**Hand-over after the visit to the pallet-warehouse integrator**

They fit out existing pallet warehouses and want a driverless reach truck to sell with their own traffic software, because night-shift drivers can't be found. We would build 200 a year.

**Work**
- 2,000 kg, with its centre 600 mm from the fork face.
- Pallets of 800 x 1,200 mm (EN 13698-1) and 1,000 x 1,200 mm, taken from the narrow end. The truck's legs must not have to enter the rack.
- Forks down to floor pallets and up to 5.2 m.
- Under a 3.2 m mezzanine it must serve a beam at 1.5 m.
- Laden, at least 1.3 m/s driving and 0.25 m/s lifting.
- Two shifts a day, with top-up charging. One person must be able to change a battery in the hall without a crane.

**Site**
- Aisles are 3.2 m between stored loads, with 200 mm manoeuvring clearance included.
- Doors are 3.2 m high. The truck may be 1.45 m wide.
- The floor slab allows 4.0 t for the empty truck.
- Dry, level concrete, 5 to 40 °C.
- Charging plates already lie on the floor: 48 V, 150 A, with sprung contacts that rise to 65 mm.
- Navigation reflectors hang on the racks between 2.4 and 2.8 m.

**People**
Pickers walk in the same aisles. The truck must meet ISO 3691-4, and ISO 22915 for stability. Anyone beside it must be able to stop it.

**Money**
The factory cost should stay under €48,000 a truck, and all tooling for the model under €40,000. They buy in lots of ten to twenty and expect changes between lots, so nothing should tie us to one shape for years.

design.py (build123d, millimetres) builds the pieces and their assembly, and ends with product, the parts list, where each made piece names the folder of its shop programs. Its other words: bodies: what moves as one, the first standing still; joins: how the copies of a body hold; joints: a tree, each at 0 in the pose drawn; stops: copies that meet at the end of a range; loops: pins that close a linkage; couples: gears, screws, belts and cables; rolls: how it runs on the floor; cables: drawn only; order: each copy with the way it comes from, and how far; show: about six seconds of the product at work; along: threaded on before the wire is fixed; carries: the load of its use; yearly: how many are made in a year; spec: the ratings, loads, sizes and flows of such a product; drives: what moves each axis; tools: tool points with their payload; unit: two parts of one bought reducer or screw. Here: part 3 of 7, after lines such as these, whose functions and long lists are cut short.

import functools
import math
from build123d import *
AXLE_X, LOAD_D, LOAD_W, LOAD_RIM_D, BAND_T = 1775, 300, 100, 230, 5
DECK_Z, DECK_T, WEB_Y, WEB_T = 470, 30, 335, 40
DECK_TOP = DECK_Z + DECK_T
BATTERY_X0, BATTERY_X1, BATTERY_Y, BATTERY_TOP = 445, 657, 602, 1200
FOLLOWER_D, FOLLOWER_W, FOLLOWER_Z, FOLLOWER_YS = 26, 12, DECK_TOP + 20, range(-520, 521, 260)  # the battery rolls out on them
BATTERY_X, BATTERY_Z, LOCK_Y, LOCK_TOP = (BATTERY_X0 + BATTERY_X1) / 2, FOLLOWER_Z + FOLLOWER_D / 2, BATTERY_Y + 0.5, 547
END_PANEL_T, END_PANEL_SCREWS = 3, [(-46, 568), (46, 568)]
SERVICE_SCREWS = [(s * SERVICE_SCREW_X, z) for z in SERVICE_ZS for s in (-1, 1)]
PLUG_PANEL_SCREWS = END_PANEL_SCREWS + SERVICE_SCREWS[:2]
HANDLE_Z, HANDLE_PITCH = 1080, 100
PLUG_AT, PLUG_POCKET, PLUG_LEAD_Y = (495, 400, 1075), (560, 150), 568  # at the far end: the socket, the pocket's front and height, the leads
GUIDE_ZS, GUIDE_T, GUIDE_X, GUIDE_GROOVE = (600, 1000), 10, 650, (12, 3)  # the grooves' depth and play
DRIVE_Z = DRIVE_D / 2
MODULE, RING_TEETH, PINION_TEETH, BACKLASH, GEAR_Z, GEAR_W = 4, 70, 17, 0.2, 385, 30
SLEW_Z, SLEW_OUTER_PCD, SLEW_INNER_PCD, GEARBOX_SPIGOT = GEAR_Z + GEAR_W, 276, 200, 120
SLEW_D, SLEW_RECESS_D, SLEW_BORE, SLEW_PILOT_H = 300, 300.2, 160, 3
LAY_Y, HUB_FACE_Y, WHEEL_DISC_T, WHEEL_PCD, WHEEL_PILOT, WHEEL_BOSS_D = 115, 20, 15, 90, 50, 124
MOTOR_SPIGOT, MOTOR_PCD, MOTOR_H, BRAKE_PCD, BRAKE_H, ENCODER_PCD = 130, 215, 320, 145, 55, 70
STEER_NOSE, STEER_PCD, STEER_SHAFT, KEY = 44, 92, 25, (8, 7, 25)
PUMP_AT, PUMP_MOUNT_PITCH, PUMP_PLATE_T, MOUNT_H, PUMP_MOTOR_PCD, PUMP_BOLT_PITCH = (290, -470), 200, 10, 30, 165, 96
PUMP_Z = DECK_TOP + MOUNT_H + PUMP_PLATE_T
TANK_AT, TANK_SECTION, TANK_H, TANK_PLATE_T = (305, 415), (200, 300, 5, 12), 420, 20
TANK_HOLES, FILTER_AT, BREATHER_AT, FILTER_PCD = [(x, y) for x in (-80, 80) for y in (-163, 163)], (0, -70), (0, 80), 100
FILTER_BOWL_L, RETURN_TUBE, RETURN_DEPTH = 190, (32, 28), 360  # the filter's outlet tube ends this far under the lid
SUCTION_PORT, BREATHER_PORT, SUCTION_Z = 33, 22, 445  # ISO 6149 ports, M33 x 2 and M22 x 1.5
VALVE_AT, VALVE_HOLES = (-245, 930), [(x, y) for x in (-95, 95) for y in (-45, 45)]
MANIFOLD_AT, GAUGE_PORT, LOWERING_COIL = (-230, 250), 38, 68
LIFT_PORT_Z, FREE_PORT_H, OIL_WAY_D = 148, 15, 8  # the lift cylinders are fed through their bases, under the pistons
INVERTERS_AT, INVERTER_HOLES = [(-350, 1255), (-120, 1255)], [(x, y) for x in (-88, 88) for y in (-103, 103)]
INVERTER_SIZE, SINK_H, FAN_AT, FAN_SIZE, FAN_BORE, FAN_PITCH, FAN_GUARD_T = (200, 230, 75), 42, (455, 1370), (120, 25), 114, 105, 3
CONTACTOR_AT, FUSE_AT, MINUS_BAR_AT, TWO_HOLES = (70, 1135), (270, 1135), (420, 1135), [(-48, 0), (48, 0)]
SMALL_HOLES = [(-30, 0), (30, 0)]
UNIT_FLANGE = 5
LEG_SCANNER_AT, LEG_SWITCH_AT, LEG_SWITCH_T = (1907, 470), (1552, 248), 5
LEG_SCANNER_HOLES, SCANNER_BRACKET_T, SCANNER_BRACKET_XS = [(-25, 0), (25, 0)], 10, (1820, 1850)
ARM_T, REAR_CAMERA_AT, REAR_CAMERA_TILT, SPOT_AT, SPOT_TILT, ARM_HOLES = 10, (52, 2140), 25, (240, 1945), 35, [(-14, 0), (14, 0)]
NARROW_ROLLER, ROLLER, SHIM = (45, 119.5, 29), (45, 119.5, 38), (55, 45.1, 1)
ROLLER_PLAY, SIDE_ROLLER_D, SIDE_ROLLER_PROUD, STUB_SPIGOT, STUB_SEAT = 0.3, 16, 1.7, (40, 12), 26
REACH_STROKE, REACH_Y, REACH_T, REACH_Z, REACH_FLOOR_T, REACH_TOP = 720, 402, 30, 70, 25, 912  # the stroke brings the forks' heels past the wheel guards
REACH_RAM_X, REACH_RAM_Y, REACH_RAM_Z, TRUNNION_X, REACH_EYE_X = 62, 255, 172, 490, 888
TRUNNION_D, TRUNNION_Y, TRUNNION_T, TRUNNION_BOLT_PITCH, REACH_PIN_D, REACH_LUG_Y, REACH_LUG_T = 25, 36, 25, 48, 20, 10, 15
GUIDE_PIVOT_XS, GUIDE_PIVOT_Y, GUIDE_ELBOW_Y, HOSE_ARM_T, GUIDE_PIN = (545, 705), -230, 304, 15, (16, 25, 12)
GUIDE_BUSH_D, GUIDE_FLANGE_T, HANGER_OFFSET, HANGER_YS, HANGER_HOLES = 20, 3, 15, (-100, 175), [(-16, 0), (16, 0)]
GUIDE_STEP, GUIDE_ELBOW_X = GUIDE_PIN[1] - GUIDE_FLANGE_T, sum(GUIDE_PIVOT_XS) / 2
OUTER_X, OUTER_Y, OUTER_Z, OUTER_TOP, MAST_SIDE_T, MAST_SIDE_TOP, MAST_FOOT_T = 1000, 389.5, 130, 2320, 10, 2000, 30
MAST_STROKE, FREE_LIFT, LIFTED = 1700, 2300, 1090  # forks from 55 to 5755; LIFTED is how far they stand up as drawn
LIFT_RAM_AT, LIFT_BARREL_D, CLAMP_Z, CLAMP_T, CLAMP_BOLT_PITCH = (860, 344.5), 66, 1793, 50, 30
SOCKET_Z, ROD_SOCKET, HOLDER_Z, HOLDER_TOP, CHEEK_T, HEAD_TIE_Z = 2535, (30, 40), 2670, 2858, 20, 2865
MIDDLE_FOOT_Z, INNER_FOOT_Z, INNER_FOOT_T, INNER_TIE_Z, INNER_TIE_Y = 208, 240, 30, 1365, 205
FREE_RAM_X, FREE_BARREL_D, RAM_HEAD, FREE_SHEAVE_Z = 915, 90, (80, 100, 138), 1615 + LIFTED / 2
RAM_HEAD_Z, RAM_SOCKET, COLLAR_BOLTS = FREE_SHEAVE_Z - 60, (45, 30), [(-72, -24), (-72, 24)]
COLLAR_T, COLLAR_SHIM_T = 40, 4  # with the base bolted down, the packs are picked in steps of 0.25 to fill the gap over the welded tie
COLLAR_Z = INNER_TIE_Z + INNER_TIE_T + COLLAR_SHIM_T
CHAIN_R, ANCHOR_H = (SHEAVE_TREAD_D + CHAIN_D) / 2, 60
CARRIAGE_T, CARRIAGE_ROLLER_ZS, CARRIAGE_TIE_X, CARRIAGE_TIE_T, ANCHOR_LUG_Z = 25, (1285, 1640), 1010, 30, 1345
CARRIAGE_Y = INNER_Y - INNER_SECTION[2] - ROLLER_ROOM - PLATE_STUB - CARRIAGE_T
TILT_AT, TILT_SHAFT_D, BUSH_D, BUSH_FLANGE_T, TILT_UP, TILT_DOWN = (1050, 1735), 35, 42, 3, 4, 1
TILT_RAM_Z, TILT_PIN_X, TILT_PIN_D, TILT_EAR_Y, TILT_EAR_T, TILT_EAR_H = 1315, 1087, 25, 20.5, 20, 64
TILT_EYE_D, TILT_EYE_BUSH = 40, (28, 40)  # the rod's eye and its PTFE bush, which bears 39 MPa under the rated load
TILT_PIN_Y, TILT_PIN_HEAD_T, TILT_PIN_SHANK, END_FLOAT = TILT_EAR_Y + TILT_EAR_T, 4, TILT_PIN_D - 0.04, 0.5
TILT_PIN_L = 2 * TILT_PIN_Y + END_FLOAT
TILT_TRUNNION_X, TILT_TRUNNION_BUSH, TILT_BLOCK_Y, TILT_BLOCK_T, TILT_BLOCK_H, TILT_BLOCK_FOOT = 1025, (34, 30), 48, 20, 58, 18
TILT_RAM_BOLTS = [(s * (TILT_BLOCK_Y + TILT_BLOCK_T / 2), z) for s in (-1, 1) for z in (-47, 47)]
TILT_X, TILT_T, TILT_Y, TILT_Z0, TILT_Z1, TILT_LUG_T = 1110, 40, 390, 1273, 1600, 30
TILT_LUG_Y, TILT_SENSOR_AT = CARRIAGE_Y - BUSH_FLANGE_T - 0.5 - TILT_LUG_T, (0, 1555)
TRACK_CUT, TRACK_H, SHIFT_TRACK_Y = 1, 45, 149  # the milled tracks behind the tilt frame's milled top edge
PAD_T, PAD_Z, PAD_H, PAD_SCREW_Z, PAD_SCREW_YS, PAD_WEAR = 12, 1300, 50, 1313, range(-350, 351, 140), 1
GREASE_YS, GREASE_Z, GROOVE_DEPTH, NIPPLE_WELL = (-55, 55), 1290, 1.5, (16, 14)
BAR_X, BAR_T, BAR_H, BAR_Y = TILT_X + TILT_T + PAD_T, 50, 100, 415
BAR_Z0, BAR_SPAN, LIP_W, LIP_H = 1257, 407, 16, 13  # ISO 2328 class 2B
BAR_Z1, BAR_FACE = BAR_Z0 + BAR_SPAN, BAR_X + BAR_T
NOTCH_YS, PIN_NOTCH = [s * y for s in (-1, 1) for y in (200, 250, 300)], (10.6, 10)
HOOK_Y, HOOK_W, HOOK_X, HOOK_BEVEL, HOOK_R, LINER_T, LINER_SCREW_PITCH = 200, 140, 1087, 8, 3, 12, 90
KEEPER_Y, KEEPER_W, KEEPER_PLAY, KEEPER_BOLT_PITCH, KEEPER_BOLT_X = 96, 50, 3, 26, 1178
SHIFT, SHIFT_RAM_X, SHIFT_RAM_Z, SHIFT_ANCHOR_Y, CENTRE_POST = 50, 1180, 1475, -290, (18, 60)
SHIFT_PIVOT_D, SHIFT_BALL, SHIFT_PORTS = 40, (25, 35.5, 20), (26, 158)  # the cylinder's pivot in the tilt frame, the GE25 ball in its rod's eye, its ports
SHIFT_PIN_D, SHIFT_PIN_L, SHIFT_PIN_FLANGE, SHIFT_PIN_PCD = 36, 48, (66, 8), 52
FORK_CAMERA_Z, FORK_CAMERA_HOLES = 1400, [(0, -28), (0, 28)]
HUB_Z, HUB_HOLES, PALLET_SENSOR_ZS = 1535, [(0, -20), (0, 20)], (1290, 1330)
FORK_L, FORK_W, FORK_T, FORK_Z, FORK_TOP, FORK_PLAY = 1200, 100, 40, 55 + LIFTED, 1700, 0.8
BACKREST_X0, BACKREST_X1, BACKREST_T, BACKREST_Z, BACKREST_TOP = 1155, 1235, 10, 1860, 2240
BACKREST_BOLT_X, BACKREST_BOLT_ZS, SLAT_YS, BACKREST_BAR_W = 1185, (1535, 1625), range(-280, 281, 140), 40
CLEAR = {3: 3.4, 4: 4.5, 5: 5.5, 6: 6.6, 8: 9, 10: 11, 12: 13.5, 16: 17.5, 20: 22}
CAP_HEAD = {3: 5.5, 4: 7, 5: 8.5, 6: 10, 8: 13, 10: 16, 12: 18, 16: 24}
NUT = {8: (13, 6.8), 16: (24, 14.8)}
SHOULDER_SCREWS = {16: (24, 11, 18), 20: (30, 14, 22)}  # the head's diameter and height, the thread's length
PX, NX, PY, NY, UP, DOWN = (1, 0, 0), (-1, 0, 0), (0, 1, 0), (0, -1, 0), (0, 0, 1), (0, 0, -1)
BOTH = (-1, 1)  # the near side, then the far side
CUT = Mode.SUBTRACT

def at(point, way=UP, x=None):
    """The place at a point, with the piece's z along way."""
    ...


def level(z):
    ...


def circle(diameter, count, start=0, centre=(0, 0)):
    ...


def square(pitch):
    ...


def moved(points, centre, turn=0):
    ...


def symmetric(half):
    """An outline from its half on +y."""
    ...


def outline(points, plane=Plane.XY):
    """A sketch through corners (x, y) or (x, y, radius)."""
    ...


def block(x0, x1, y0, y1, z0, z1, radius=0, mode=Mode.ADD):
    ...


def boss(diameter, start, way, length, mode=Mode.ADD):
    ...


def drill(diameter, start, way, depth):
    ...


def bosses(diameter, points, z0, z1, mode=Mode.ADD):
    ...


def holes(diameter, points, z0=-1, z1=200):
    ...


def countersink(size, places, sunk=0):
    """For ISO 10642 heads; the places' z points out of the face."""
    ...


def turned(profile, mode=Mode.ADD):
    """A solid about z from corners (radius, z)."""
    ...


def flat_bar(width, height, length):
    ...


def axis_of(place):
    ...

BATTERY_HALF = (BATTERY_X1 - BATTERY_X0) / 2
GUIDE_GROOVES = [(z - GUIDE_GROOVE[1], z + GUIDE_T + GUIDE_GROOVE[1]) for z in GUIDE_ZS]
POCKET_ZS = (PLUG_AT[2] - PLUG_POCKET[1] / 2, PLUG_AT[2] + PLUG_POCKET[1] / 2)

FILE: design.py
def make_tilt_bush():
    """Its flange lies between the carriage's side and the tilt lug, and takes the side thrust."""
    r, bore = BUSH_D / 2 + 0.02, TILT_SHAFT_D / 2
    with BuildPart() as bush:
        turned([(bore, -BUSH_FLANGE_T), (26, -BUSH_FLANGE_T), (26, 0), (r, 0), (r, CARRIAGE_T - 1), (r - 0.5, CARRIAGE_T), (bore + 0.5, CARRIAGE_T), (bore, CARRIAGE_T - 0.5)])
        drill(4, (0, 0, CARRIAGE_T / 2), PX, BUSH_D)  # for grease
    return bush.part


def make_tilt_shaft():
    r, half = TILT_SHAFT_D / 2 - 0.03, CARRIAGE_Y + CARRIAGE_T
    with BuildPart() as shaft:
        turned([(0, -half), (r - 1, -half), (r, 1 - half), (r, half - 1), (r - 1, half), (0, half)])
    return shaft.part


def make_tilt_frame():
    """Its top edge and the tracks behind it are milled for the liners."""
    with BuildPart() as frame:
        extrude(outline([(-TILT_Y, TILT_Z0, 8), (TILT_Y, TILT_Z0, 8), (TILT_Y, TILT_Z1), (-TILT_Y, TILT_Z1)]), TILT_T)
        for span in ((-255, -170), (-95, 95), (170, 255)):
            block(*span, 1375, 1460, 0, TILT_T, 20, CUT)
        for s in BOTH:
            block(*sorted((s * SHIFT_TRACK_Y, s * (TILT_Y + 20))), TILT_Z1 - TRACK_H, TILT_Z1 + 20, 0, TRACK_CUT, 8, CUT)
        holes(6, [(y, PAD_SCREW_Z) for y in PAD_SCREW_YS])
        holes(SHIFT_PIVOT_D, [(SHIFT_ANCHOR_Y, SHIFT_RAM_Z)])
        holes(4, moved(SMALL_HOLES, TILT_SENSOR_AT), 0, 14)
    return frame.part


def make_tilt_lug():
    """Welded to the frame on both sides, over 260."""
    with BuildPart() as lug:
        extrude(outline([(TILT_X, TILT_Z1 - 260), (TILT_X, 1700, 30), (1085, TILT_AT[1] + 38, 20), (1012, TILT_AT[1] + 38, 30), (1012, 1650, 40), (1052, 1565, 60), (1088, TILT_Z1 - 260, 10)]), TILT_LUG_T)
        holes(TILT_SHAFT_D, [TILT_AT])
        drill(8, (TILT_AT[0], TILT_AT[1] + 38, TILT_LUG_T / 2), NY, 38)
    return lug.part


def make_tilt_ear():
    """A set screw from below keeps the pin from turning in it."""
    low, high, rear = TILT_RAM_Z - TILT_EAR_H / 2, TILT_RAM_Z + TILT_EAR_H / 2, TILT_PIN_X - 22
    with BuildPart() as ear:
        extrude(outline([(TILT_X, low), (TILT_X, high), (rear, high, 15), (rear, low, 15)]), TILT_EAR_T)
        holes(TILT_PIN_D, [(TILT_PIN_X, TILT_RAM_Z)])
        drill(8, (TILT_PIN_X, low, TILT_EAR_T / 2), PY, TILT_EAR_H / 2)
    return ear.part


TILT_BLOCK_X = CARRIAGE_TIE_X + CARRIAGE_TIE_T


def make_tilt_block():
    """Reaches through the carriage's tie and bears one of the tilt cylinder's trunnions, so that the rod takes no side load."""
    face, stem, foot = TILT_BLOCK_X + TILT_BLOCK_FOOT, TILT_BLOCK_H / 2, TILT_RAM_BOLTS[-1][1] + 14
    with BuildPart() as bearing:
        extrude(outline(symmetric([(TILT_TRUNNION_X - 30, stem, 15), (TILT_BLOCK_X, stem, 2), (TILT_BLOCK_X, foot), (face, foot, 3)])), TILT_BLOCK_T)
        holes(TILT_TRUNNION_BUSH[0], [(TILT_TRUNNION_X, 0)])
        for _, z in TILT_RAM_BOLTS[:2]:
            drill(CLEAR[10], (face, z, TILT_BLOCK_T / 2), NX, TILT_BLOCK_FOOT)
    return bearing.part


def make_tilt_pin():
    """Slides into both ears, and turns in the bush of the rod's eye."""
    r = TILT_PIN_SHANK / 2
    with BuildPart() as pin:
        turned([(0, -TILT_PIN_HEAD_T), (15, -TILT_PIN_HEAD_T), (15, 0), (r, 0), (r, TILT_PIN_L - 1), (r - 1, TILT_PIN_L), (0, TILT_PIN_L)])
        drill(10, (0, 0, TILT_PIN_L), DOWN, 18)
    return pin.part


PAD_Y, PAD_GROOVE_L, PAD_GROOVE_W = TILT_Y - 10, 700, 6


def make_shift_pad():
    """Bronze strip that the lower fork bar slides on; the bar's nipples feed its groove."""
    with BuildPart() as pad:
        block(-PAD_Y, PAD_Y, PAD_Z - PAD_H / 2, PAD_Z + PAD_H / 2, 0, PAD_T)
        holes(CLEAR[6], [(y, PAD_SCREW_Z) for y in PAD_SCREW_YS])
        countersink(6, [Pos(y, PAD_SCREW_Z, PAD_T) for y in PAD_SCREW_YS], PAD_WEAR)
        with BuildSketch(Plane.XY.offset(PAD_T)), Locations((0, GREASE_Z)):
            SlotOverall(PAD_GROOVE_L, PAD_GROOVE_W)
        extrude(amount=-GROOVE_DEPTH, mode=CUT)
    return pad.part


KEEPER_BOLT_YS = [s * (KEEPER_Y + (KEEPER_W + t * KEEPER_BOLT_PITCH) / 2) for s in BOTH for t in BOTH]


def make_fork_bar():
    """Along z; the lip that the forks hook on is at +x and +y."""
    top = BAR_H / 2
    with BuildPart() as bar:
        flat_bar(BAR_T, BAR_H, 2 * BAR_Y)
        block(-BAR_T / 2, BAR_T / 2 - LIP_W, top - LIP_H, top, 0, 2 * BAR_Y, mode=CUT)
        for y in NOTCH_YS:
            block(-BAR_T / 2, BAR_T / 2, top - PIN_NOTCH[1], top, BAR_Y + y - PIN_NOTCH[0] / 2, BAR_Y + y + PIN_NOTCH[0] / 2, mode=CUT)
        for y in GREASE_YS:
            drill(6, (BAR_T / 2, top + BAR_Z0 - GREASE_Z, BAR_Y + y), NX, BAR_T)
            drill(NIPPLE_WELL[0], (BAR_T / 2, top + BAR_Z0 - GREASE_Z, BAR_Y + y), NX, NIPPLE_WELL[1])
        for z in PALLET_SENSOR_ZS:
            drill(5, (BAR_T / 2, top + BAR_Z0 - z, BAR_Y), NX, 14)
        for y in KEEPER_BOLT_YS:
            drill(10, (KEEPER_BOLT_X - BAR_X - BAR_T / 2, top - LIP_H, BAR_Y + y), NY, 28)
        for z, way in ((0, UP), (2 * BAR_Y, DOWN)):
            drill(12, (BACKREST_BOLT_X - BAR_X - BAR_T / 2, top - BAR_Z1 + BACKREST_BOLT_ZS[1], z), way, 30)
    return bar.part


POST_L = BAR_SPAN - 2 * BAR_H


def make_carrier_post():
    with BuildPart() as post:
        flat_bar(BAR_T, 30, POST_L)
        drill(12, (BACKREST_BOLT_X - BAR_X - BAR_T / 2, -15, BACKREST_BOLT_ZS[0] - BAR_Z0 - BAR_H), PY, 30)
    return post.part


def make_centre_post():
    """The side-shift rod's pin and the pallet camera are screwed to it."""
    with BuildPart() as post:
        flat_bar(*CENTRE_POST, POST_L)
        drill(SHIFT_PIN_D, (-CENTRE_POST[0] / 2, 0, SHIFT_RAM_Z - BAR_Z0 - BAR_H), PX, CENTRE_POST[0])
        for y, z in circle(SHIFT_PIN_PCD, 4, 45):
            drill(6, (-CENTRE_POST[0] / 2, y, SHIFT_RAM_Z + z - BAR_Z0 - BAR_H), PX, CENTRE_POST[0])
        for _, z in FORK_CAMERA_HOLES:
            drill(5, (-CENTRE_POST[0] / 2, 0, FORK_CAMERA_Z + z - BAR_Z0 - BAR_H), PX, CENTRE_POST[0])
        for _, z in HUB_HOLES:
            drill(4, (-CENTRE_POST[0] / 2, 0, HUB_Z + z - BAR_Z0 - BAR_H), PX, CENTRE_POST[0])
    return post.part


def make_shift_pin():
    """The ball of the rod's eye floats 3 each way on its journal, so that the carrier's play and wear put no side load on the rod"""
    (flange, thick), shank, journal, post = SHIFT_PIN_FLANGE, SHIFT_PIN_D / 2 - 0.01, SHIFT_BALL[0] / 2 - 0.02, CENTRE_POST[0]
    with BuildPart() as pin:
        turned([(0, -SHIFT_PIN_L), (journal - 1, -SHIFT_PIN_L), (journal, 1 - SHIFT_PIN_L), (journal, 1 - post), (journal + 1, 2 - post), (shank - 1, 2 - post), (shank, 3 - post), (shank, 0),
                (flange / 2, 0), (flange / 2, thick - 1), (flange / 2 - 1, thick), (0, thick)])
        holes(CLEAR[6], circle(SHIFT_PIN_PCD, 4, 45))
    return pin.part


HOOK_TOP, LINER_REAR, LINER_Z, LINER_TOP = BAR_Z1 - LIP_H, TILT_X - 4, TILT_Z1 - 34, TILT_Z1 + LINER_T
SADDLE_XS, LINER_CHAMFER, LINER_GROOVE_L, LINER_GROOVE_W = (TILT_X + TRACK_CUT, TILT_X + TILT_T + 2), 7, 120, 10  # the saddle bears behind; in front it clears the rolled plate
LINER_GREASE_X, LINER_SCREW_X = SADDLE_XS[0] + 7, TILT_X + 26
LINER_SCREW_ZS = [(HOOK_W + s * LINER_SCREW_PITCH) / 2 for s in BOTH]


def make_carrier_hook():
    """Its root is bevelled above and below, and welded all round to the upper fork bar: about 60 MPa under the rated load."""
    with BuildPart() as hook:
        extrude(outline([(BAR_X - HOOK_BEVEL, LINER_TOP), (BAR_X, LINER_TOP + HOOK_BEVEL), (BAR_X, HOOK_TOP - HOOK_BEVEL), (BAR_X - HOOK_BEVEL, HOOK_TOP),
                         (HOOK_X, HOOK_TOP), (HOOK_X, LINER_Z), (LINER_REAR, LINER_Z), (LINER_REAR, LINER_TOP, HOOK_R)]), HOOK_W)
        for z in LINER_SCREW_ZS:
            drill(CLEAR[6], (LINER_SCREW_X, HOOK_TOP, z), NY, HOOK_TOP - LINER_TOP)
        drill(6, (LINER_GREASE_X, HOOK_TOP, HOOK_W / 2), NY, HOOK_TOP - LINER_TOP)
    return hook.part


def make_hook_liner():
    """Greased bronze saddle that slides along the top of the tilt frame; its chamfers clear the hook's weld and radius."""
    with BuildPart() as liner:
        extrude(outline([(LINER_REAR, LINER_Z), (BAR_X, LINER_Z), (BAR_X, LINER_TOP - LINER_CHAMFER), (BAR_X - LINER_CHAMFER, LINER_TOP), (LINER_REAR + HOOK_R, LINER_TOP), (LINER_REAR, LINER_TOP - HOOK_R)]), HOOK_W)
        block(*SADDLE_XS, LINER_Z, TILT_Z1, 0, HOOK_W, mode=CUT)
        with BuildSketch(Plane((LINER_GREASE_X, TILT_Z1, HOOK_W / 2), x_dir=UP, z_dir=PY)):
            SlotOverall(LINER_GROOVE_L, LINER_GROOVE_W)
        extrude(amount=GROOVE_DEPTH, mode=CUT)
        for z in LINER_SCREW_ZS:
            drill(6, (LINER_SCREW_X, LINER_TOP, z), NY, LINER_T)
        drill(4, (LINER_GREASE_X, LINER_TOP, HOOK_W / 2), NY, LINER_T)
    return liner.part


KEEPER_Z = BAR_Z0 + LIP_H - 25


def make_carrier_keeper():
    """Reaches under and behind the tilt frame, so that the carrier can't lift or swing off."""
    with BuildPart() as keeper:
        extrude(outline([(1088, KEEPER_Z, 8), (BAR_FACE - LIP_W - 2, KEEPER_Z), (BAR_FACE - LIP_W - 2, BAR_Z0 + LIP_H), (TILT_X - KEEPER_PLAY, BAR_Z0 + LIP_H), (TILT_X - KEEPER_PLAY, 1295), (1088, 1295, 5)]), KEEPER_W)
        for s in BOTH:
            drill(CLEAR[10], (KEEPER_BOLT_X, KEEPER_Z, (KEEPER_W + s * KEEPER_BOLT_PITCH) / 2), PY, 25)
    return keeper.part


LOCK_X = BAR_FACE - LIP_W / 2
FORK_HEEL, FORK_TIP = Vector(BAR_FACE, FORK_Z - FORK_T / 2, FORK_W / 2), Vector(BAR_FACE + FORK_T + FORK_L, FORK_Z - 7, FORK_W / 2)
TIP_SENSOR_SEAT, TIP_SENSOR_L = at(FORK_TIP, tuple((FORK_HEEL - FORK_TIP).normalized())) * level(4), 40
TIP_COLLAR_D, TIP_COLLAR_T = 9.5, 3  # the sensor is drawn up against its collar, sunk in the tip


def make_fork():
    """Bought: upset-forged and proof-tested to ISO 2330, with ISO 2328 class 2B hooks. Its blade is drilled for the tip sensor's lead"""
    face, under, rear, behind, seat = BAR_FACE + FORK_T, FORK_Z - FORK_T, BAR_FACE - 36, BAR_FACE - LIP_W - FORK_PLAY, BAR_Z0 - FORK_PLAY
    with BuildPart() as fork:
        extrude(outline([(BAR_FACE, under, 35), (face + FORK_L - 560, under), (face + FORK_L, FORK_Z - 14, 2), (face + FORK_L, FORK_Z, 2), (face, FORK_Z, 20), (face, FORK_TOP, 10), (rear, FORK_TOP, 8),
                         (rear, BAR_Z1 - LIP_H + 2), (behind, BAR_Z1 - LIP_H + 2), (behind, BAR_Z1), (BAR_FACE, BAR_Z1),
                         (BAR_FACE, seat), (behind, seat), (behind, BAR_Z0 + LIP_H - 2), (rear, BAR_Z0 + LIP_H - 2), (rear, BAR_Z0 - 28, 8), (BAR_FACE, BAR_Z0 - 40)]), FORK_W)
        drill(20, (LOCK_X, FORK_TOP, FORK_W / 2), NY, FORK_TOP - BAR_Z1)
        drill(8, (TIP_SENSOR_SEAT * level(-10)).position, axis_of(TIP_SENSOR_SEAT), FORK_L + FORK_T + 20)
        drill(TIP_COLLAR_D + 0.5, (TIP_SENSOR_SEAT * level(-10)).position, axis_of(TIP_SENSOR_SEAT), 10 + TIP_COLLAR_T)
    return fork.part


def make_backrest_side():
    with BuildPart() as bar:
        extrude(outline([(BACKREST_X0, 1512, 8), (BACKREST_X1, 1512, 8), (BACKREST_X1, BACKREST_TOP - 35, 15), (1200, BACKREST_TOP + 10, 10), (BACKREST_X0, BACKREST_TOP + 10, 10)]), BACKREST_T)
        holes(CLEAR[12], [(BACKREST_BOLT_X, z) for z in BACKREST_BOLT_ZS])
    return bar.part


def make_backrest_bar():
    with BuildPart() as bar:
        flat_bar(BACKREST_BAR_W, BACKREST_T, 2 * BAR_Y)
    return bar.part


def make_backrest_slat():
    with BuildPart() as slat:
        flat_bar(BACKREST_BAR_W, 8, BACKREST_TOP - BACKREST_Z - BACKREST_T)
    return slat.part


# ---------------------------------------------------------------- bought: fasteners and bearings
@functools.cache
def make_screw(standard, size, length):
    r, tip = size / 2, min(0.6, size / 8)
    head, high = CAP_HEAD[size] / 2, size
    if standard == "ISO7380":
        head, high = {4: 3.8, 5: 4.75, 6: 5.25, 8: 7, 10: 8.75}[size], 0.55 * size
    top = {"ISO4762": [(r, 0), (head, 0), (head, 0.9 * high), (head - 0.1 * high, high), (0, high)],
           "ISO7380": [(r, 0), (head, 0), (head, 0.15 * high), (0.75 * head, 0.7 * high), (0.42 * head, high), (0, high)],
           "ISO10642": [(r, -0.62 * size), (1.12 * size, 0), (0, 0)],
           "ISO4026": [(r, 0), (0, 0)]}[standard]
    with BuildPart() as screw:
        turned([(0, -length), (r - tip, -length), (r, tip - length), *top])
        with BuildSketch(Plane.XY.offset(top[-1][1])):
            RegularPolygon((0.45 if standard == "ISO4762" else 0.3) * size, 6)
        extrude(amount=-0.4 * size, mode=CUT)
    return screw.part


@functools.cache
def make_nut(size):
    flats, height = NUT[size]
    with BuildPart() as nut:
        with BuildSketch():
            RegularPolygon(flats / 2, 6, major_radius=False)
        extrude(amount=height)
        holes(size, [(0, 0)])
    return nut.part


def make_shoulder_screw(diameter, length, size):
    """ISO 7379: its shoulder takes the shear."""
    r, (head, high, thread) = diameter / 2 - 0.025, SHOULDER_SCREWS[diameter]
    with BuildPart() as bolt:
        turned([(0, -length - thread), (size / 2 - 1, -length - thread), (size / 2, 1 - length - thread), (size / 2, -length), (r, -length), (r, 0), (head / 2, 0), (head / 2, high - 1), (head / 2 - 1, high), (0, high)])
        with BuildSketch(Plane.XY.offset(high)):
            RegularPolygon(diameter / 4, 6, major_radius=False)
        extrude(amount=-0.4 * diameter, mode=CUT)
    return bolt.part


def make_grease_nipple():
    """DIN 71412 A, M6."""
    with BuildPart() as nipple:
        turned([(0, -5.5), (3, -5.5), (3, 0), (2.4, 3), (2.4, 6), (3.25, 7.5), (2.2, 10.5), (0, 10.5)])
        with BuildSketch():
            RegularPolygon(3.5, 6, major_radius=False)
        extrude(amount=3)
    return nipple.part


def make_guide_bush():
    r, bore, length = GUIDE_BUSH_D / 2 + 0.02, GUIDE_PIN[0] / 2, GUIDE_STEP - 0.3
    with BuildPart() as bush:
        turned([(bore, -GUIDE_FLANGE_T), (12, -GUIDE_FLANGE_T), (12, 0), (r, 0), (r, length - 0.5), (r - 0.5, length), (bore, length)])
    return bush.part


def make_follower_stud():
    with BuildPart() as follower:
        turned([(0, -23), (5, -23), (5, 0), (10, 0), (10, 0.6), (7, 0.6), (7, FOLLOWER_W + 0.7), (10, FOLLOWER_W + 0.7), (10, FOLLOWER_W + 1.3), (0, FOLLOWER_W + 1.3)])
        with BuildSketch(Plane.XY.offset(FOLLOWER_W + 1.3)):
            RegularPolygon(2, 6, major_radius=False)
        extrude(amount=-4, mode=CUT)
    return follower.part


def make_key():
    with BuildPart() as key:
        block(STEER_SHAFT / 2 - 4, STEER_SHAFT / 2 - 4 + KEY[1], 0.02 - KEY[0] / 2, KEY[0] / 2 - 0.02, 0, KEY[2])
    return key.part


def race(size):
    return size[0] / 2 + 0.16 * (size[1] - size[0])

def make_inner_ring(size, recess=0):
    bore, width = size[0] / 2, size[2] - recess
    with BuildPart() as ring:
        turned([(bore, 1), (bore + 1, 0), (race(size), 0), (race(size), width), (bore + 1, width), (bore, width - 1)])
    return ring.part


def make_roller_inner():
    """The combined roller's hub; the side roller in its end runs along y."""
    top = ROLLER[2] + SIDE_ROLLER_PROUD
    with BuildPart() as hub:
        bosses(2 * race(ROLLER), [(0, 0)], 0, ROLLER[2] - 2)
        boss(SIDE_ROLLER_D, (-10, 0, top - SIDE_ROLLER_D / 2), PX, 20)
        turned([(0, 0), (ROLLER[0] / 2 + 1, 0), (ROLLER[0] / 2, 1), (ROLLER[0] / 2, STUB_SEAT + 1), (0, STUB_SEAT + 1)], CUT)
    return hub.part


def make_outer_ring(size, edge=1):
    inside, outside, width = race(size) + 0.02, size[1] / 2, size[2]
    with BuildPart() as ring:
        turned([(inside, 0), (outside - edge, 0), (outside, edge), (outside, width - edge), (outside - edge, width), (inside, width)])
    return ring.part


def make_tyre(diameter, rim, width):
    """The tread of a press-on tyre, bonded to its steel band."""
    band, tread, half = rim / 2 + BAND_T, diameter / 2, width / 2
    with BuildPart() as tyre:
        turned([(band, -half), (tread - 2, -half), (tread, 8 - half), (tread, half - 8), (tread - 2, half), (band, half)])
    return tyre.part


def make_ring(outside, bore, length):
    with BuildPart() as ring:
        bosses(outside, [(0, 0)], 0, length)
        holes(bore, [(0, 0)])
    return ring.part


def make_pillar(flats, size, length, stud):
    """A hexagon spacer with a stud below and a thread above."""
    with BuildPart() as pillar:
        with BuildSketch():
            RegularPolygon(flats / 2, 6, major_radius=False)
        extrude(amount=length)
        bosses(size, [(0, 0)], -stud, 0)
        holes(size, [(0, 0)], length - 2.5 * size)
    return pillar.part


def make_chain_anchor(stud_length):
    with BuildPart() as anchor:
        block(-12, 12, -15, 15, 0, ANCHOR_H, 3)
        bosses(16, [(0, 0)], -stud_length, 0)
        block(-12, 12, -9.5, 9.5, ANCHOR_H - 28, ANCHOR_H, mode=CUT)
    return anchor.part


# ---------------------------------------------------------------- bought: drive unit; z is the truck's
SLEW_RACE = [(121, 428), (121, 438), (128, 446), (121, 454), (121, 464)]
SLEW_TOP, SLEW_SEAT_Z, GEAR_ROOM_Z, INPUT_TOP, ROTOR_TOP = DECK_Z + SLEW_PILOT_H, 450, 351, 460, MOTOR_H + BRAKE_H + 20


def make_slew_inner():
    with BuildPart() as ring:
        turned([(SLEW_BORE / 2, SLEW_Z), (121, SLEW_Z), *SLEW_RACE, (SLEW_BORE / 2, SLEW_RACE[-1][1])])
        holes(CLEAR[10], circle(SLEW_INNER_PCD, 8, 22.5), 0, DECK_Z)
        holes(18, circle(SLEW_INNER_PCD, 8, 22.5), SLEW_SEAT_Z, DECK_Z)
    return ring.part


def make_slew_outer():
    with BuildPart() as ring:
        turned([(r + 0.05, z) for r, z in SLEW_RACE] + [(121.05, SLEW_TOP), (SLEW_D / 2 - 0.5, SLEW_TOP), (SLEW_D / 2 - 0.02, SLEW_TOP - 0.5), (SLEW_D / 2 - 0.02, SLEW_RACE[0][1])])
        holes(10, circle(SLEW_OUTER_PCD, 8, 22.5), SLEW_TOP - 26, SLEW_TOP)
    return ring.part


def make_gearbox_case():
    with BuildPart() as case:
        bosses(236, [(0, 0)], GEAR_ROOM_Z - 4, GEAR_Z)
        bosses(186, [(0, LAY_Y)], GEAR_ROOM_Z - 4, GEAR_Z - 1)
        bosses(GEARBOX_SPIGOT - 0.05, [(0, 0)], GEAR_Z, INPUT_TOP)
        block(-92, 92, 76, 182, DRIVE_Z, GEAR_ROOM_Z - 4, 20)
        boss(184, (0, 76, DRIVE_Z), PY, 106)
        boss(124, (0, HUB_FACE_Y + 16, DRIVE_Z), PY, 40)
        holes(10, circle(SLEW_INNER_PCD, 8, 22.5), GEAR_Z - 19, GEAR_Z)
        holes(40.1, [(0, 0)], GEAR_ROOM_Z, INPUT_TOP)
        holes(68, [(0, 0)], GEAR_ROOM_Z, GEAR_ROOM_Z + 12.2)
        holes(168, [(0, LAY_Y)], GEAR_ROOM_Z, GEAR_ROOM_Z + 12.2)
        holes(30.1, [(0, LAY_Y)], 260, GEAR_ROOM_Z)
        holes(48, [(0, LAY_Y)], 235, 270)
        drill(60.1, (0, 0, DRIVE_Z), PY, 170.1)
        drill(164, (0, 81.9, DRIVE_Z), PY, 10.2)
    return case.part


def make_gearbox_input():
    with BuildPart() as shaft:
        bosses(40, [(0, 0)], GEAR_ROOM_Z + 0.1, INPUT_TOP)
        bosses(65, [(0, 0)], GEAR_ROOM_Z + 0.1, GEAR_ROOM_Z + 12.1)
        holes(25, [(0, 0)], INPUT_TOP - 40, INPUT_TOP)
        block(10, 15, -8, 8, INPUT_TOP - 40, INPUT_TOP)
    return shaft.part


def make_gearbox_layshaft():
    with BuildPart() as shaft:
        bosses(164, [(0, 0)], GEAR_ROOM_Z + 0.1, GEAR_ROOM_Z + 12.1)
        bosses(30, [(0, 0)], 260, GEAR_ROOM_Z + 1)
        bosses(44, [(0, 0)], 238, 268)
    return shaft.part


def make_gearbox_output():
    """z is the truck's y."""
    pilot = WHEEL_PILOT / 2 - 0.03
    with BuildPart() as shaft:
        turned([(0, 7), (pilot - 1, 7), (pilot, 8), (pilot, HUB_FACE_Y), (60, HUB_FACE_Y), (60, HUB_FACE_Y + 15.5), (30, HUB_FACE_Y + 15.5), (30, 82), (80, 82), (80, 92), (30, 92), (30, 170), (0, 170)])
        holes(12, circle(WHEEL_PCD, 5), 0, HUB_FACE_Y + 16)
    return shaft.part


def motor_body(diameter, height):
    """An induction motor's stator with its ribbed end shield and terminal block, standing on z = 0."""
    r = diameter / 2
    turned([(0, 0), (r + 4, 0), (r + 4, 40), (r, 40), (r, height - 80), (r + 8, height - 80), (r + 8, height - 6), (r + 2, height), (0, height)])
    holes(14, circle(diameter + 16, 18, 10), height - 62, height - 14)
    block(-r - 34, -r + 12, -45, 45, height - 120, height - 84, 4)
    bosses(10, [(-r - 22, y) for y in (-30, 0, 30)], height - 84, height - 70)


def make_traction_stator():
    with BuildPart() as motor:
        motor_body(176, MOTOR_H)
        bosses(236, [(0, 0)], 0, 15)
        bosses(MOTOR_SPIGOT - 0.1, [(0, 0)], -10, 0)
        holes(CLEAR[10], circle(MOTOR_PCD, 4, 45), 0, 15)
        holes(8, circle(BRAKE_PCD, 3), MOTOR_H - 20, MOTOR_H)
        holes(25.1, [(0, 0)], -10, MOTOR_H)
        holes(111, [(0, 0)], 59.9, 240.1)
    return motor.part


def make_traction_rotor():
    low = INPUT_TOP - 38 - DECK_TOP
    with BuildPart() as rotor:
        bosses(25, [(0, 0)], low, MOTOR_H + BRAKE_H - 8)
        bosses(110, [(0, 0)], 60, 240)
        bosses(10, [(0, 0)], MOTOR_H, ROTOR_TOP)
        block(10, 15, -8, 8, low, INPUT_TOP + 2 - DECK_TOP, mode=CUT)
        block(10, 15, -8, 8, MOTOR_H + 6, ROTOR_TOP, mode=CUT)
    return rotor.part


def make_brake_body():
    with BuildPart() as brake:
        turned([(14, 0), (84, 0), (84, 8), (80, 8), (80, 18), (84, 18), (84, BRAKE_H), (14, BRAKE_H), (14, 16.1), (62, 16.1), (62, 7.9), (14, 7.9)])
        holes(CLEAR[8], circle(BRAKE_PCD, 3))
        holes(4, circle(ENCODER_PCD, 2, 90), BRAKE_H - 14)
    return brake.part


def make_brake_disc():
    with BuildPart() as disc:
        turned([(12.5, 8), (60, 8), (60, 16), (12.5, 16)])
        block(10, 15, -8, 8, 8, 16)
    return disc.part


def make_motor_encoder():
    with BuildPart() as encoder:
        bosses(58, [(0, 0)], 0, 36)
        block(-10, 10, -42, 42, 0, UNIT_FLANGE, 4)
        holes(CLEAR[4], circle(ENCODER_PCD, 2, 90))
        holes(10.4, [(0, 0)], 0, 24)
    return encoder.part


STEER_DROP = DECK_TOP - GEAR_Z


def make_steering_motor():
    """Planetary gearhead, motor and absolute encoder, on the deck."""
    nose = STEER_NOSE / 2 - 0.05
    with BuildPart() as motor:
        turned([(12.55, GEAR_W + 4 - STEER_DROP), (nose - 1, GEAR_W + 4 - STEER_DROP), (nose, GEAR_W + 5 - STEER_DROP), (nose, 0), (54, 0), (54, 12), (38, 12), (38, 110), (40, 110), (40, 130), (37, 130), (37, 240),
                (40, 240), (40, 280), (28, 280), (28, 305), (0, 305), (0, 60.1), (30, 60.1), (30, 29.9), (12.55, 29.9)])
        holes(CLEAR[6], circle(STEER_PCD, 4), 0, 12)
    return motor.part


def make_steering_output():
    r = STEER_SHAFT / 2 - 0.005
    with BuildPart() as shaft:
        turned([(0, 0.5 - STEER_DROP), (r, 0.5 - STEER_DROP), (r, GEAR_W - STEER_DROP), (17, GEAR_W - STEER_DROP), (17, GEAR_W + 3 - STEER_DROP), (r, GEAR_W + 3 - STEER_DROP), (r, 30), (29, 30), (29, 60), (0, 60)])
        block(r - 4, r + 1, -KEY[0] / 2, KEY[0] / 2, 3 - STEER_DROP, 3 + KEY[2] - STEER_DROP, mode=CUT)
        holes(10, [(0, 0)], -STEER_DROP, 26 - STEER_DROP)
    return shaft.part


# ---------------------------------------------------------------- bought: hydraulics
def make_pump_motor():
    with BuildPart() as motor:
        motor_body(190, 380)
        holes(10, circle(PUMP_MOTOR_PCD, 4) + circle(PUMP_BOLT_PITCH, 2, 90), 0, 22)
        holes(50, [(0, 0)], 0, 12)
    return motor.part


def make_gear_pump():
    with BuildPart() as pump:
        block(-22, 22, -58, 58, -14, 0, 12)
        block(-42, 42, -36, 36, -130, 0, 14)
        bosses(49.9, [(0, 0)], 0, 10)
        boss(34, (-56, 0, SUCTION_Z - PUMP_Z), PX, 112)
        holes(CLEAR[10], circle(PUMP_BOLT_PITCH, 2, 90), -14, 0)
    return pump.part


def make_rubber_mount():
    with BuildPart() as mount:
        bosses(40, [(0, 0)], 0, MOUNT_H)
        bosses(8, [(0, 0)], -18, 0)
        holes(8, [(0, 0)], MOUNT_H - 14)
    return mount.part


def make_return_filter():
    """Its outlet stays under the oil with every ram out, and is cut at 45 degrees to face away from the suction strainer."""
    end = -RETURN_DEPTH - RETURN_TUBE[0]
    with BuildPart() as unit:
        turned([(0, -FILTER_BOWL_L), (34, -FILTER_BOWL_L), (34, 0), (42, 0), (42, 48), (30, 60), (0, 60)])
        bosses(RETURN_TUBE[0], [(0, 0)], end, -FILTER_BOWL_L)
        holes(RETURN_TUBE[1], [(0, 0)], end, -FILTER_BOWL_L)
        split(bisect_by=Plane((0, 0, -RETURN_DEPTH), z_dir=(0, 1, 1)))
        block(-60, 60, -16, 16, 0, 10, 10)
        boss(28, (0, 0, 28), NY, 58)
        holes(CLEAR[8], circle(FILTER_PCD, 2))
    return unit.part


def make_breather():
    with BuildPart() as cap:
        turned([(0, -18), (BREATHER_PORT / 2, -18), (BREATHER_PORT / 2, 0), (17, 0), (17, 22), (30, 22), (30, 50), (24, 56), (0, 56)])
    return cap.part


def make_suction_strainer():
    """With a swivel elbow for the DN25 hose."""
    tail, r = SUCTION_Z - DECK_TOP, SUCTION_PORT / 2
    with BuildPart() as strainer:
        turned([(0, tail - 18), (18, tail - 18), (18, -14), (22, -14), (22, 0), (r, 0), (r, TANK_PLATE_T), (14, TANK_PLATE_T), (14, 120), (0, 120)])
        boss(30, (0, 0, tail), NX, 45)
        holes(24, [(0, 0)], tail - 13, 117)
        drill(23, (0, 0, tail), NX, 45)
    return strainer.part


VALVE_PORTS = [21 * k - 73.5 for k in range(8)]


def make_valve_block():
    """Lift with proportional lowering, reach, tilt, side shift and relief. A seat valve in the lowering line has its own coil, which the safety controller holds open."""
    with BuildPart() as valves:
        block(-105, 105, -55, 55, 0, UNIT_FLANGE + 5, 6)
        block(-85, 85, -55, 55, 0, 90)
        bosses(34, [(x, y) for x in (-63, -21, 21, 63) for y in (-25, 25)], 90, 145)
        for x in VALVE_PORTS:
            boss(18, (x, -55, 45), NY, 16)
        boss(26, (0, 55, 45), PY, 16)
        holes(CLEAR[8], VALVE_HOLES)
        boss(30, (LOWERING_COIL, 55, 45), PY, 50)
        drill(12, (GAUGE_PORT, 55, 45), NY, 14)  # on the lift line
    return valves.part


def make_pressure_pickup():
    with BuildPart() as pickup:
        turned([(0, -12), (6, -12), (6, 0), (11, 0), (11, 40), (6, 42), (6, 50), (0, 50)])
        with BuildSketch():
            RegularPolygon(11.5, 6, major_radius=False)
        extrude(amount=10)
    return pickup.part


def barrel(outside, length, bore, bore_z, stroke, piston, rod):
    """A closed cylinder tube along z, with the room that its piston sweeps and the hole for the rod."""
    turned([(0, 0), (outside / 2, 0), (outside / 2, length), (rod / 2 + 0.05, length), (rod / 2 + 0.05, bore_z + stroke + piston), (bore / 2, bore_z + stroke + piston), (bore / 2, bore_z), (0, bore_z)])


def oil_way(mouth, radius, z):
    """From a port's mouth in to a radius, and along the cylinder to its room at z."""
    inward = -Vector(*mouth[:2]).normalized()
    knee = Vector(0, 0, mouth[2]) - inward * radius
    drill(OIL_WAY_D, mouth, inward, (knee - Vector(mouth)).length + OIL_WAY_D / 2 + 1)
    drill(OIL_WAY_D - 1, knee, (0, 0, z - mouth[2]), abs(z - mouth[2]))


def piston_rod(bore, z, piston, rod, end):
    turned([(0, z), (bore / 2 - 0.05, z), (bore / 2 - 0.05, z + piston), (rod / 2, z + piston), (rod / 2, end), (0, end)])


REACH_ROD_L, REACH_BARREL_L = REACH_EYE_X - REACH_RAM_X, REACH_STROKE + 73
REACH_PORTS = [(0, 12), (-38, 483)]  # a pipe brings the rod side's port back behind the carriage's wall


def make_reach_barrel():
    """Along z; y is the truck's z."""
    trunnion, (pipe, port) = TRUNNION_X - REACH_RAM_X, REACH_PORTS[1]
    with BuildPart() as tube:
        bosses(70, [(0, 0)], trunnion - 20, trunnion + 20)
        boss(40, (0.5 - TRUNNION_Y, 0, trunnion), PX, 2 * TRUNNION_Y - 1)
        boss(TRUNNION_D - 0.05, (-TRUNNION_Y - TRUNNION_T, 0, trunnion), PX, 2 * (TRUNNION_Y + TRUNNION_T))
        holes(56, [(0, 0)], 0, REACH_BARREL_L)
        barrel(62, REACH_BARREL_L, 50, 15, REACH_STROKE, 25, 30)
        bosses(12, [(pipe, 0)], port, REACH_BARREL_L - 30)
        for z in (port, REACH_BARREL_L - 30):
            block(pipe - 9, -28, -10, 10, z - 12, z + 12)
        boss(22, (0, 28, REACH_PORTS[0][1]), PY, 16)
        boss(16, (pipe, 0, port), PY, 44)
    return tube.part


def make_reach_rod():
    with BuildPart() as rod:
        piston_rod(50, 15, 25, 30, REACH_ROD_L - 30)
        block(0.5 - REACH_LUG_Y, REACH_LUG_Y - 0.5, -14, 14, REACH_ROD_L - 31, REACH_ROD_L)
        boss(50, (0.5 - REACH_LUG_Y, 0, REACH_ROD_L), PX, 2 * REACH_LUG_Y - 1)
        drill(REACH_PIN_D, (-REACH_LUG_Y, 0, REACH_ROD_L), PX, 2 * REACH_LUG_Y)
    return rod.part


def make_lift_barrel():
    """Single-acting: the oil comes in under the plunger and fills the room around it."""
    port = LIFT_PORT_Z - OUTER_Z
    with BuildPart() as tube:
        barrel(LIFT_BARREL_D, 1850, 54, 35, MAST_STROKE, 40, 50)
        holes(12, [(0, 0)], 0, 26)
        boss(26, (-27, 0, port), NX, 20)  # port with its burst valve
        holes(44, [(0, 0)], 32, 35)
        oil_way((-47, 0, port), 16, 35)
    return tube.part


def make_lift_rod():
    """A plunger, thick enough not to buckle; its collar only guides and stops it, and lets the oil by."""
    with BuildPart() as rod:
        piston_rod(54, 35, 40, 50, SOCKET_Z - OUTER_Z)
        holes(6, circle(54, 3), 35, 75)
        bosses(29.9, [(0, 0)], SOCKET_Z - OUTER_Z, SOCKET_Z - OUTER_Z + 38)
    return rod.part


FREE_RAM_Z = INNER_FOOT_Z + INNER_FOOT_T


def make_free_barrel():
    """Its collar saddles the tube, and holds the inner tie down against the chains' pull."""
    collar = COLLAR_Z - FREE_RAM_Z
    with BuildPart() as tube:
        block(-86, 0, -38, 38, collar, collar + COLLAR_T, 8)
        chamfer(tube.edges().group_by(Axis.Z)[0], 1)  # leads the shims in
        holes(84, [(0, 0)], collar, collar + COLLAR_T)
        barrel(FREE_BARREL_D, 1270, 78, 30, FREE_LIFT / 2, 30, 70)
        holes(CLEAR[10], COLLAR_BOLTS, collar, collar + COLLAR_T)
        holes(12, [(0, 0)], 0, 26)
        boss(26, (0, -42, FREE_PORT_H), NY, 18)  # port with its burst valve
        turned([(12, 27), (33, 27), (33, 30), (12, 30)], CUT)
        oil_way((0, -60, FREE_PORT_H), 24, 30)
    return tube.part


def make_free_ram():
    """A plunger: its collar only guides and stops it, and lets the oil by."""
    collar = 30 + LIFTED / 2
    with BuildPart() as ram:
        piston_rod(78, collar, 30, 70, RAM_HEAD_Z - FREE_RAM_Z)
        holes(6, circle(78, 3), collar, collar + 30)
        bosses(RAM_SOCKET[0] - 0.1, [(0, 0)], RAM_HEAD_Z - FREE_RAM_Z, RAM_HEAD_Z - FREE_RAM_Z + 28)
    return ram.part


def tilt_stroke(angle):
    """How far the tilt rod stands out, and how far the cylinder has swung up, at a tilt."""
    (x, z), = moved([(TILT_PIN_X - TILT_AT[0], TILT_RAM_Z - TILT_AT[1])], (TILT_AT[0] - TILT_TRUNNION_X, TILT_AT[1] - TILT_RAM_Z), angle)
    return math.hypot(x, z) - TILT_PIN_X + TILT_TRUNNION_X, math.degrees(math.atan2(z, x))


TILT_RAM_X, TILT_BARREL_L = 975, 80
(TILT_BACK, TILT_SWING_DOWN), (TILT_OUT, TILT_SWING_UP) = tilt_stroke(-TILT_DOWN), tilt_stroke(TILT_UP)


def make_tilt_barrel():
    trunnion = TILT_TRUNNION_X - TILT_RAM_X
    with BuildPart() as tube:
        boss(38, (0.3 - TILT_BLOCK_Y, 0, trunnion), PX, 2 * TILT_BLOCK_Y - 0.6)
        boss(TILT_TRUNNION_BUSH[1] - 0.05, (-TILT_BLOCK_Y - TILT_BLOCK_T, 0, trunnion), PX, 2 * (TILT_BLOCK_Y + TILT_BLOCK_T))
        holes(76, [(0, 0)], 0, TILT_BARREL_L)
        barrel(90, TILT_BARREL_L, 70, 8, TILT_OUT - TILT_BACK, 14, 24)
    return tube.part


def make_tilt_rod():
    eye = TILT_PIN_X - TILT_RAM_X
    with BuildPart() as rod:
        piston_rod(70, 8 - TILT_BACK, 14, 23.9, eye - 12)
        boss(TILT_EYE_D, (-TILT_EYE_BUSH[1] / 2, 0, eye), PX, TILT_EYE_BUSH[1])
        drill(TILT_EYE_BUSH[0], (-TILT_EAR_Y, 0, eye), PX, 2 * TILT_EAR_Y)
    return rod.part


SHIFT_SEAT = TILT_X + TILT_T - SHIFT_RAM_X
SHIFT_PIVOT_END = SHIFT_SEAT - TILT_T - END_FLOAT


def make_shift_barrel():
    """Along z from its pivot; x is the truck's. The pivot is longer than the tilt frame is thick, so that the cylinder swings with the carrier's play."""
    with BuildPart() as tube:
        turned([(0, 18), (29, 18), (29, 195), (11.05, 195), (11.05, 52 + 2 * SHIFT), (25, 52 + 2 * SHIFT), (25, 32), (0, 32)])
        boss(54, (SHIFT_SEAT, 0, 0), PX, 20 - SHIFT_SEAT)
        boss(SHIFT_PIVOT_D - 0.05, (SHIFT_PIVOT_END, 0, 0), PX, TILT_T + END_FLOAT)
        drill(10, (SHIFT_PIVOT_END, 0, 0), PX, 26)
        for z, room in zip(SHIFT_PORTS, (33, 51 + 2 * SHIFT)):
            boss(16, (0, 26, z), PY, 11)
            oil_way((0, 37, z), 18, room)
    return tube.part


def make_shift_rod():
    eye = -SHIFT_ANCHOR_Y
    with BuildPart() as rod:
        piston_rod(50, 32 + SHIFT, 20, 21.9, eye - 24)
        boss(58, (-8, 0, eye), PX, 16)
        with Locations(at((0, 0, eye), PX)):
            Sphere(SHIFT_BALL[1] / 2 + 0.02, mode=CUT)
    return rod.part


def make_shift_ball():
    bore, diameter, width = SHIFT_BALL
    with BuildPart() as ball:
        Sphere(diameter / 2)
        Cylinder(diameter, width, mode=Mode.INTERSECT)
        holes(bore, [(0, 0)], -width)
    return ball.part


# ---------------------------------------------------------------- bought: battery, controls, sensors and lamps
BATTERY_SCREWS = [(x, -1, z) for x, z in END_PANEL_SCREWS + SERVICE_SCREWS] + [(x, 1, z) for x, z in PLUG_PANEL_SCREWS]


def make_battery():
    """Its socket faces the far side, at the back of a pocket that a hand reaches into; drawn out, the battery pulls straight off the plug."""
    half, (x, y, z) = BATTERY_HALF, PLUG_AT
    with BuildPart() as battery:
        block(-half, half, -BATTERY_Y, BATTERY_Y, BATTERY_Z, BATTERY_TOP, 3)
        block(8 - half, half - 8, 8 - BATTERY_Y, BATTERY_Y - 8, BATTERY_TOP - 30, BATTERY_TOP, 3, CUT)
        for middle in range(-444, 445, 296):  # four modules of four cells
            block(14 - half, half - 14, middle - 140, middle + 140, BATTERY_TOP - 30, BATTERY_TOP - 12, 8)
        block(-half, PLUG_POCKET[0] - BATTERY_X, y, BATTERY_Y, *POCKET_ZS, mode=CUT)
        block(x - BATTERY_X - 18, x - BATTERY_X + 18, y - 30, y, z - 44, z + 44, mode=CUT)
        for span in GUIDE_GROOVES:
            block(half - GUIDE_GROOVE[0], half, -BATTERY_Y, BATTERY_Y, *span, mode=CUT)
        for across_x, s, height in BATTERY_SCREWS:
            drill(6, (across_x, s * BATTERY_Y, height), (0, -s, 0), 16)
        for s in BOTH:
            drill(14, (s * HANDLE_PITCH / 2, -BATTERY_Y, HANDLE_Z), PY, 8)
    return battery.part


PLUG_L = 90


def make_battery_plug():
    with BuildPart() as plug:
        block(-44.02, 44.02, -18.02, 18.02, -30, 0)
        block(-50, 50, -24, 24, 0, PLUG_L, 5)
        block(-44, 44, -20, 42, PLUG_L - 16, PLUG_L, 6)  # its grip
    return plug.part


def make_handle():
    with BuildPart() as handle:
        block(-68, 68, -22, 22, 0, 14, 12)
        block(-38, 38, -22, 8, 0, 9, mode=CUT)
        holes(6, [(s * HANDLE_PITCH / 2, 0) for s in BOTH], 0, 12)
    return handle.part


def make_unit(width, height, depth, pattern, size, terminals=(), socket=None):
    """A control unit on its flange, with power terminals along its lower edge and a keyed socket on its face."""
    wide, high = [max(abs(p[k]) for p in pattern) for k in (0, 1)]
    x, y = (wide - size - 1, height / 2) if wide >= high or high < height / 2 - 14 else (width / 2, high - size - 1)
    with BuildPart() as unit:
        block(-width / 2, width / 2, -height / 2, height / 2, 0, UNIT_FLANGE, 4)
        block(-x, x, -y, y, 0, depth, 6)
        holes(CLEAR[size], pattern)
        if terminals:
            bosses(14, [(t, 20 - y) for t in terminals], depth, depth + 12)
        if socket:
            block(-socket / 2, socket / 2, y - 26, y - 10, depth, depth + 12, 3)
    return unit.part


INVERTER_TERMINALS = (-60, -30, 0, 30, 60)


def make_heat_sink():
    """Its base lies against the inverter, and the fan below blows up between its fins."""
    width, height, _ = INVERTER_SIZE
    with BuildPart() as sink:
        block(-width / 2, width / 2, -height / 2, height / 2, 0, SINK_H)
        for x in range(-72, 73, 12):
            block(x - 4.5, x + 4.5, -height / 2, height / 2, 0, SINK_H - 8, mode=CUT)
        block(-width / 2, width / 2, -height / 2 - 44, -height / 2, 0, SINK_H)
        block(-80, 80, -height / 2 - 40, -height / 2, 3, SINK_H - 8, mode=CUT)
        for y in range(8, 40, 8):
            block(-80, 80, -height / 2 - y - 2, -height / 2 - y + 2, SINK_H - 8, SINK_H, mode=CUT)
        holes(CLEAR[6], INVERTER_HOLES)
    return sink.part


def make_fan():
    half, depth = FAN_SIZE[0] / 2, FAN_SIZE[1]
    with BuildPart() as fan:
        block(-half, half, -half, half, 0, depth, 6)
        holes(FAN_BORE, [(0, 0)])
        bosses(44, [(0, 0)], 0, depth - 1)
        block(-half, half, -2, 2, 0, 3)
        block(-2, 2, -half, half, 0, 3)
        for k in range(7):
            with Locations(Rot(0, 0, 360 * k / 7) * Pos(36, 0, 14) * Rot(35, 0, 0)):
                Box(36, 26, 1.5)
        holes(4, square(FAN_PITCH), 0, 14)
    return fan.part


def make_fan_guard():
    half = FAN_SIZE[0] / 2
    with BuildPart() as guard:
        block(-half, half, -half, half, 0, FAN_GUARD_T, 6)
        for y in range(-48, 49, 8):
            reach = round(math.sqrt((FAN_BORE / 2) ** 2 - (abs(y) + 3) ** 2))
            block(-reach, reach, y - 3, y + 3, 0, FAN_GUARD_T, mode=CUT)
        holes(CLEAR[4], square(FAN_PITCH))
    return guard.part


def make_scanner(diameter, height, plane):
    """plane: the height at which it scans."""
    r = diameter / 2
    with BuildPart() as scanner:
        block(-56, 56, -14, 14, 0, UNIT_FLANGE, 6)
        block(-38, 38, -r, r, 0, plane - 9, 10)
        turned([(0, plane - 9), (r - 6, plane - 9), (r - 3, plane + 9), (0, plane + 9)])
        block(-38, 38, -r, r, plane + 9, height, 10)
        holes(CLEAR[6], TWO_HOLES)
    return scanner.part


def make_leg_scanner():
    """Hangs from its plug head, and scans 122 above the floor."""
    with BuildPart() as scanner:
        block(-36, 32, -26, 26, -30, 0, 6)
        bosses(40, [(0, 0)], -78, -30)
        block(-40, 40, -27, 27, -98, -78, 14)
        turned([(0, -118), (22, -118), (26, -98), (0, -98)])
        block(-40, 40, -27, 27, -130, -118, 14)
        block(-40, -27, -13, 13, -118, -98)
        holes(5, LEG_SCANNER_HOLES, -12, 0)
    return scanner.part


def make_leg_switch():
    with BuildPart() as switch:
        block(-22, 22, -14, 14, 0, LEG_SWITCH_T, 3)
        holes(CLEAR[4], ARM_HOLES)
        countersink(4, [Pos(x, y, LEG_SWITCH_T) for x, y in ARM_HOLES])
    return switch.part


def make_pallet_sensor():
    """Hangs between the forks' heels, and sees the pallet when it is home; y is the truck's z."""
    with BuildPart() as sensor:
        block(-20, 20, FORK_Z + 5, PALLET_SENSOR_ZS[1] + 12, 0, UNIT_FLANGE, 4)
        block(-20, 20, FORK_Z + 5, FORK_Z + 55, 0, 30, 4)
        holes(CLEAR[5], [(0, z) for z in PALLET_SENSOR_ZS])
    return sensor.part


def make_tip_sensor():
    with BuildPart() as sensor:
        turned([(0, 0), (TIP_COLLAR_D / 2, 0), (TIP_COLLAR_D / 2, TIP_COLLAR_T), (4, TIP_COLLAR_T), (4, TIP_SENSOR_L - 0.5), (3.5, TIP_SENSOR_L), (0, TIP_SENSOR_L)])
    return sensor.part
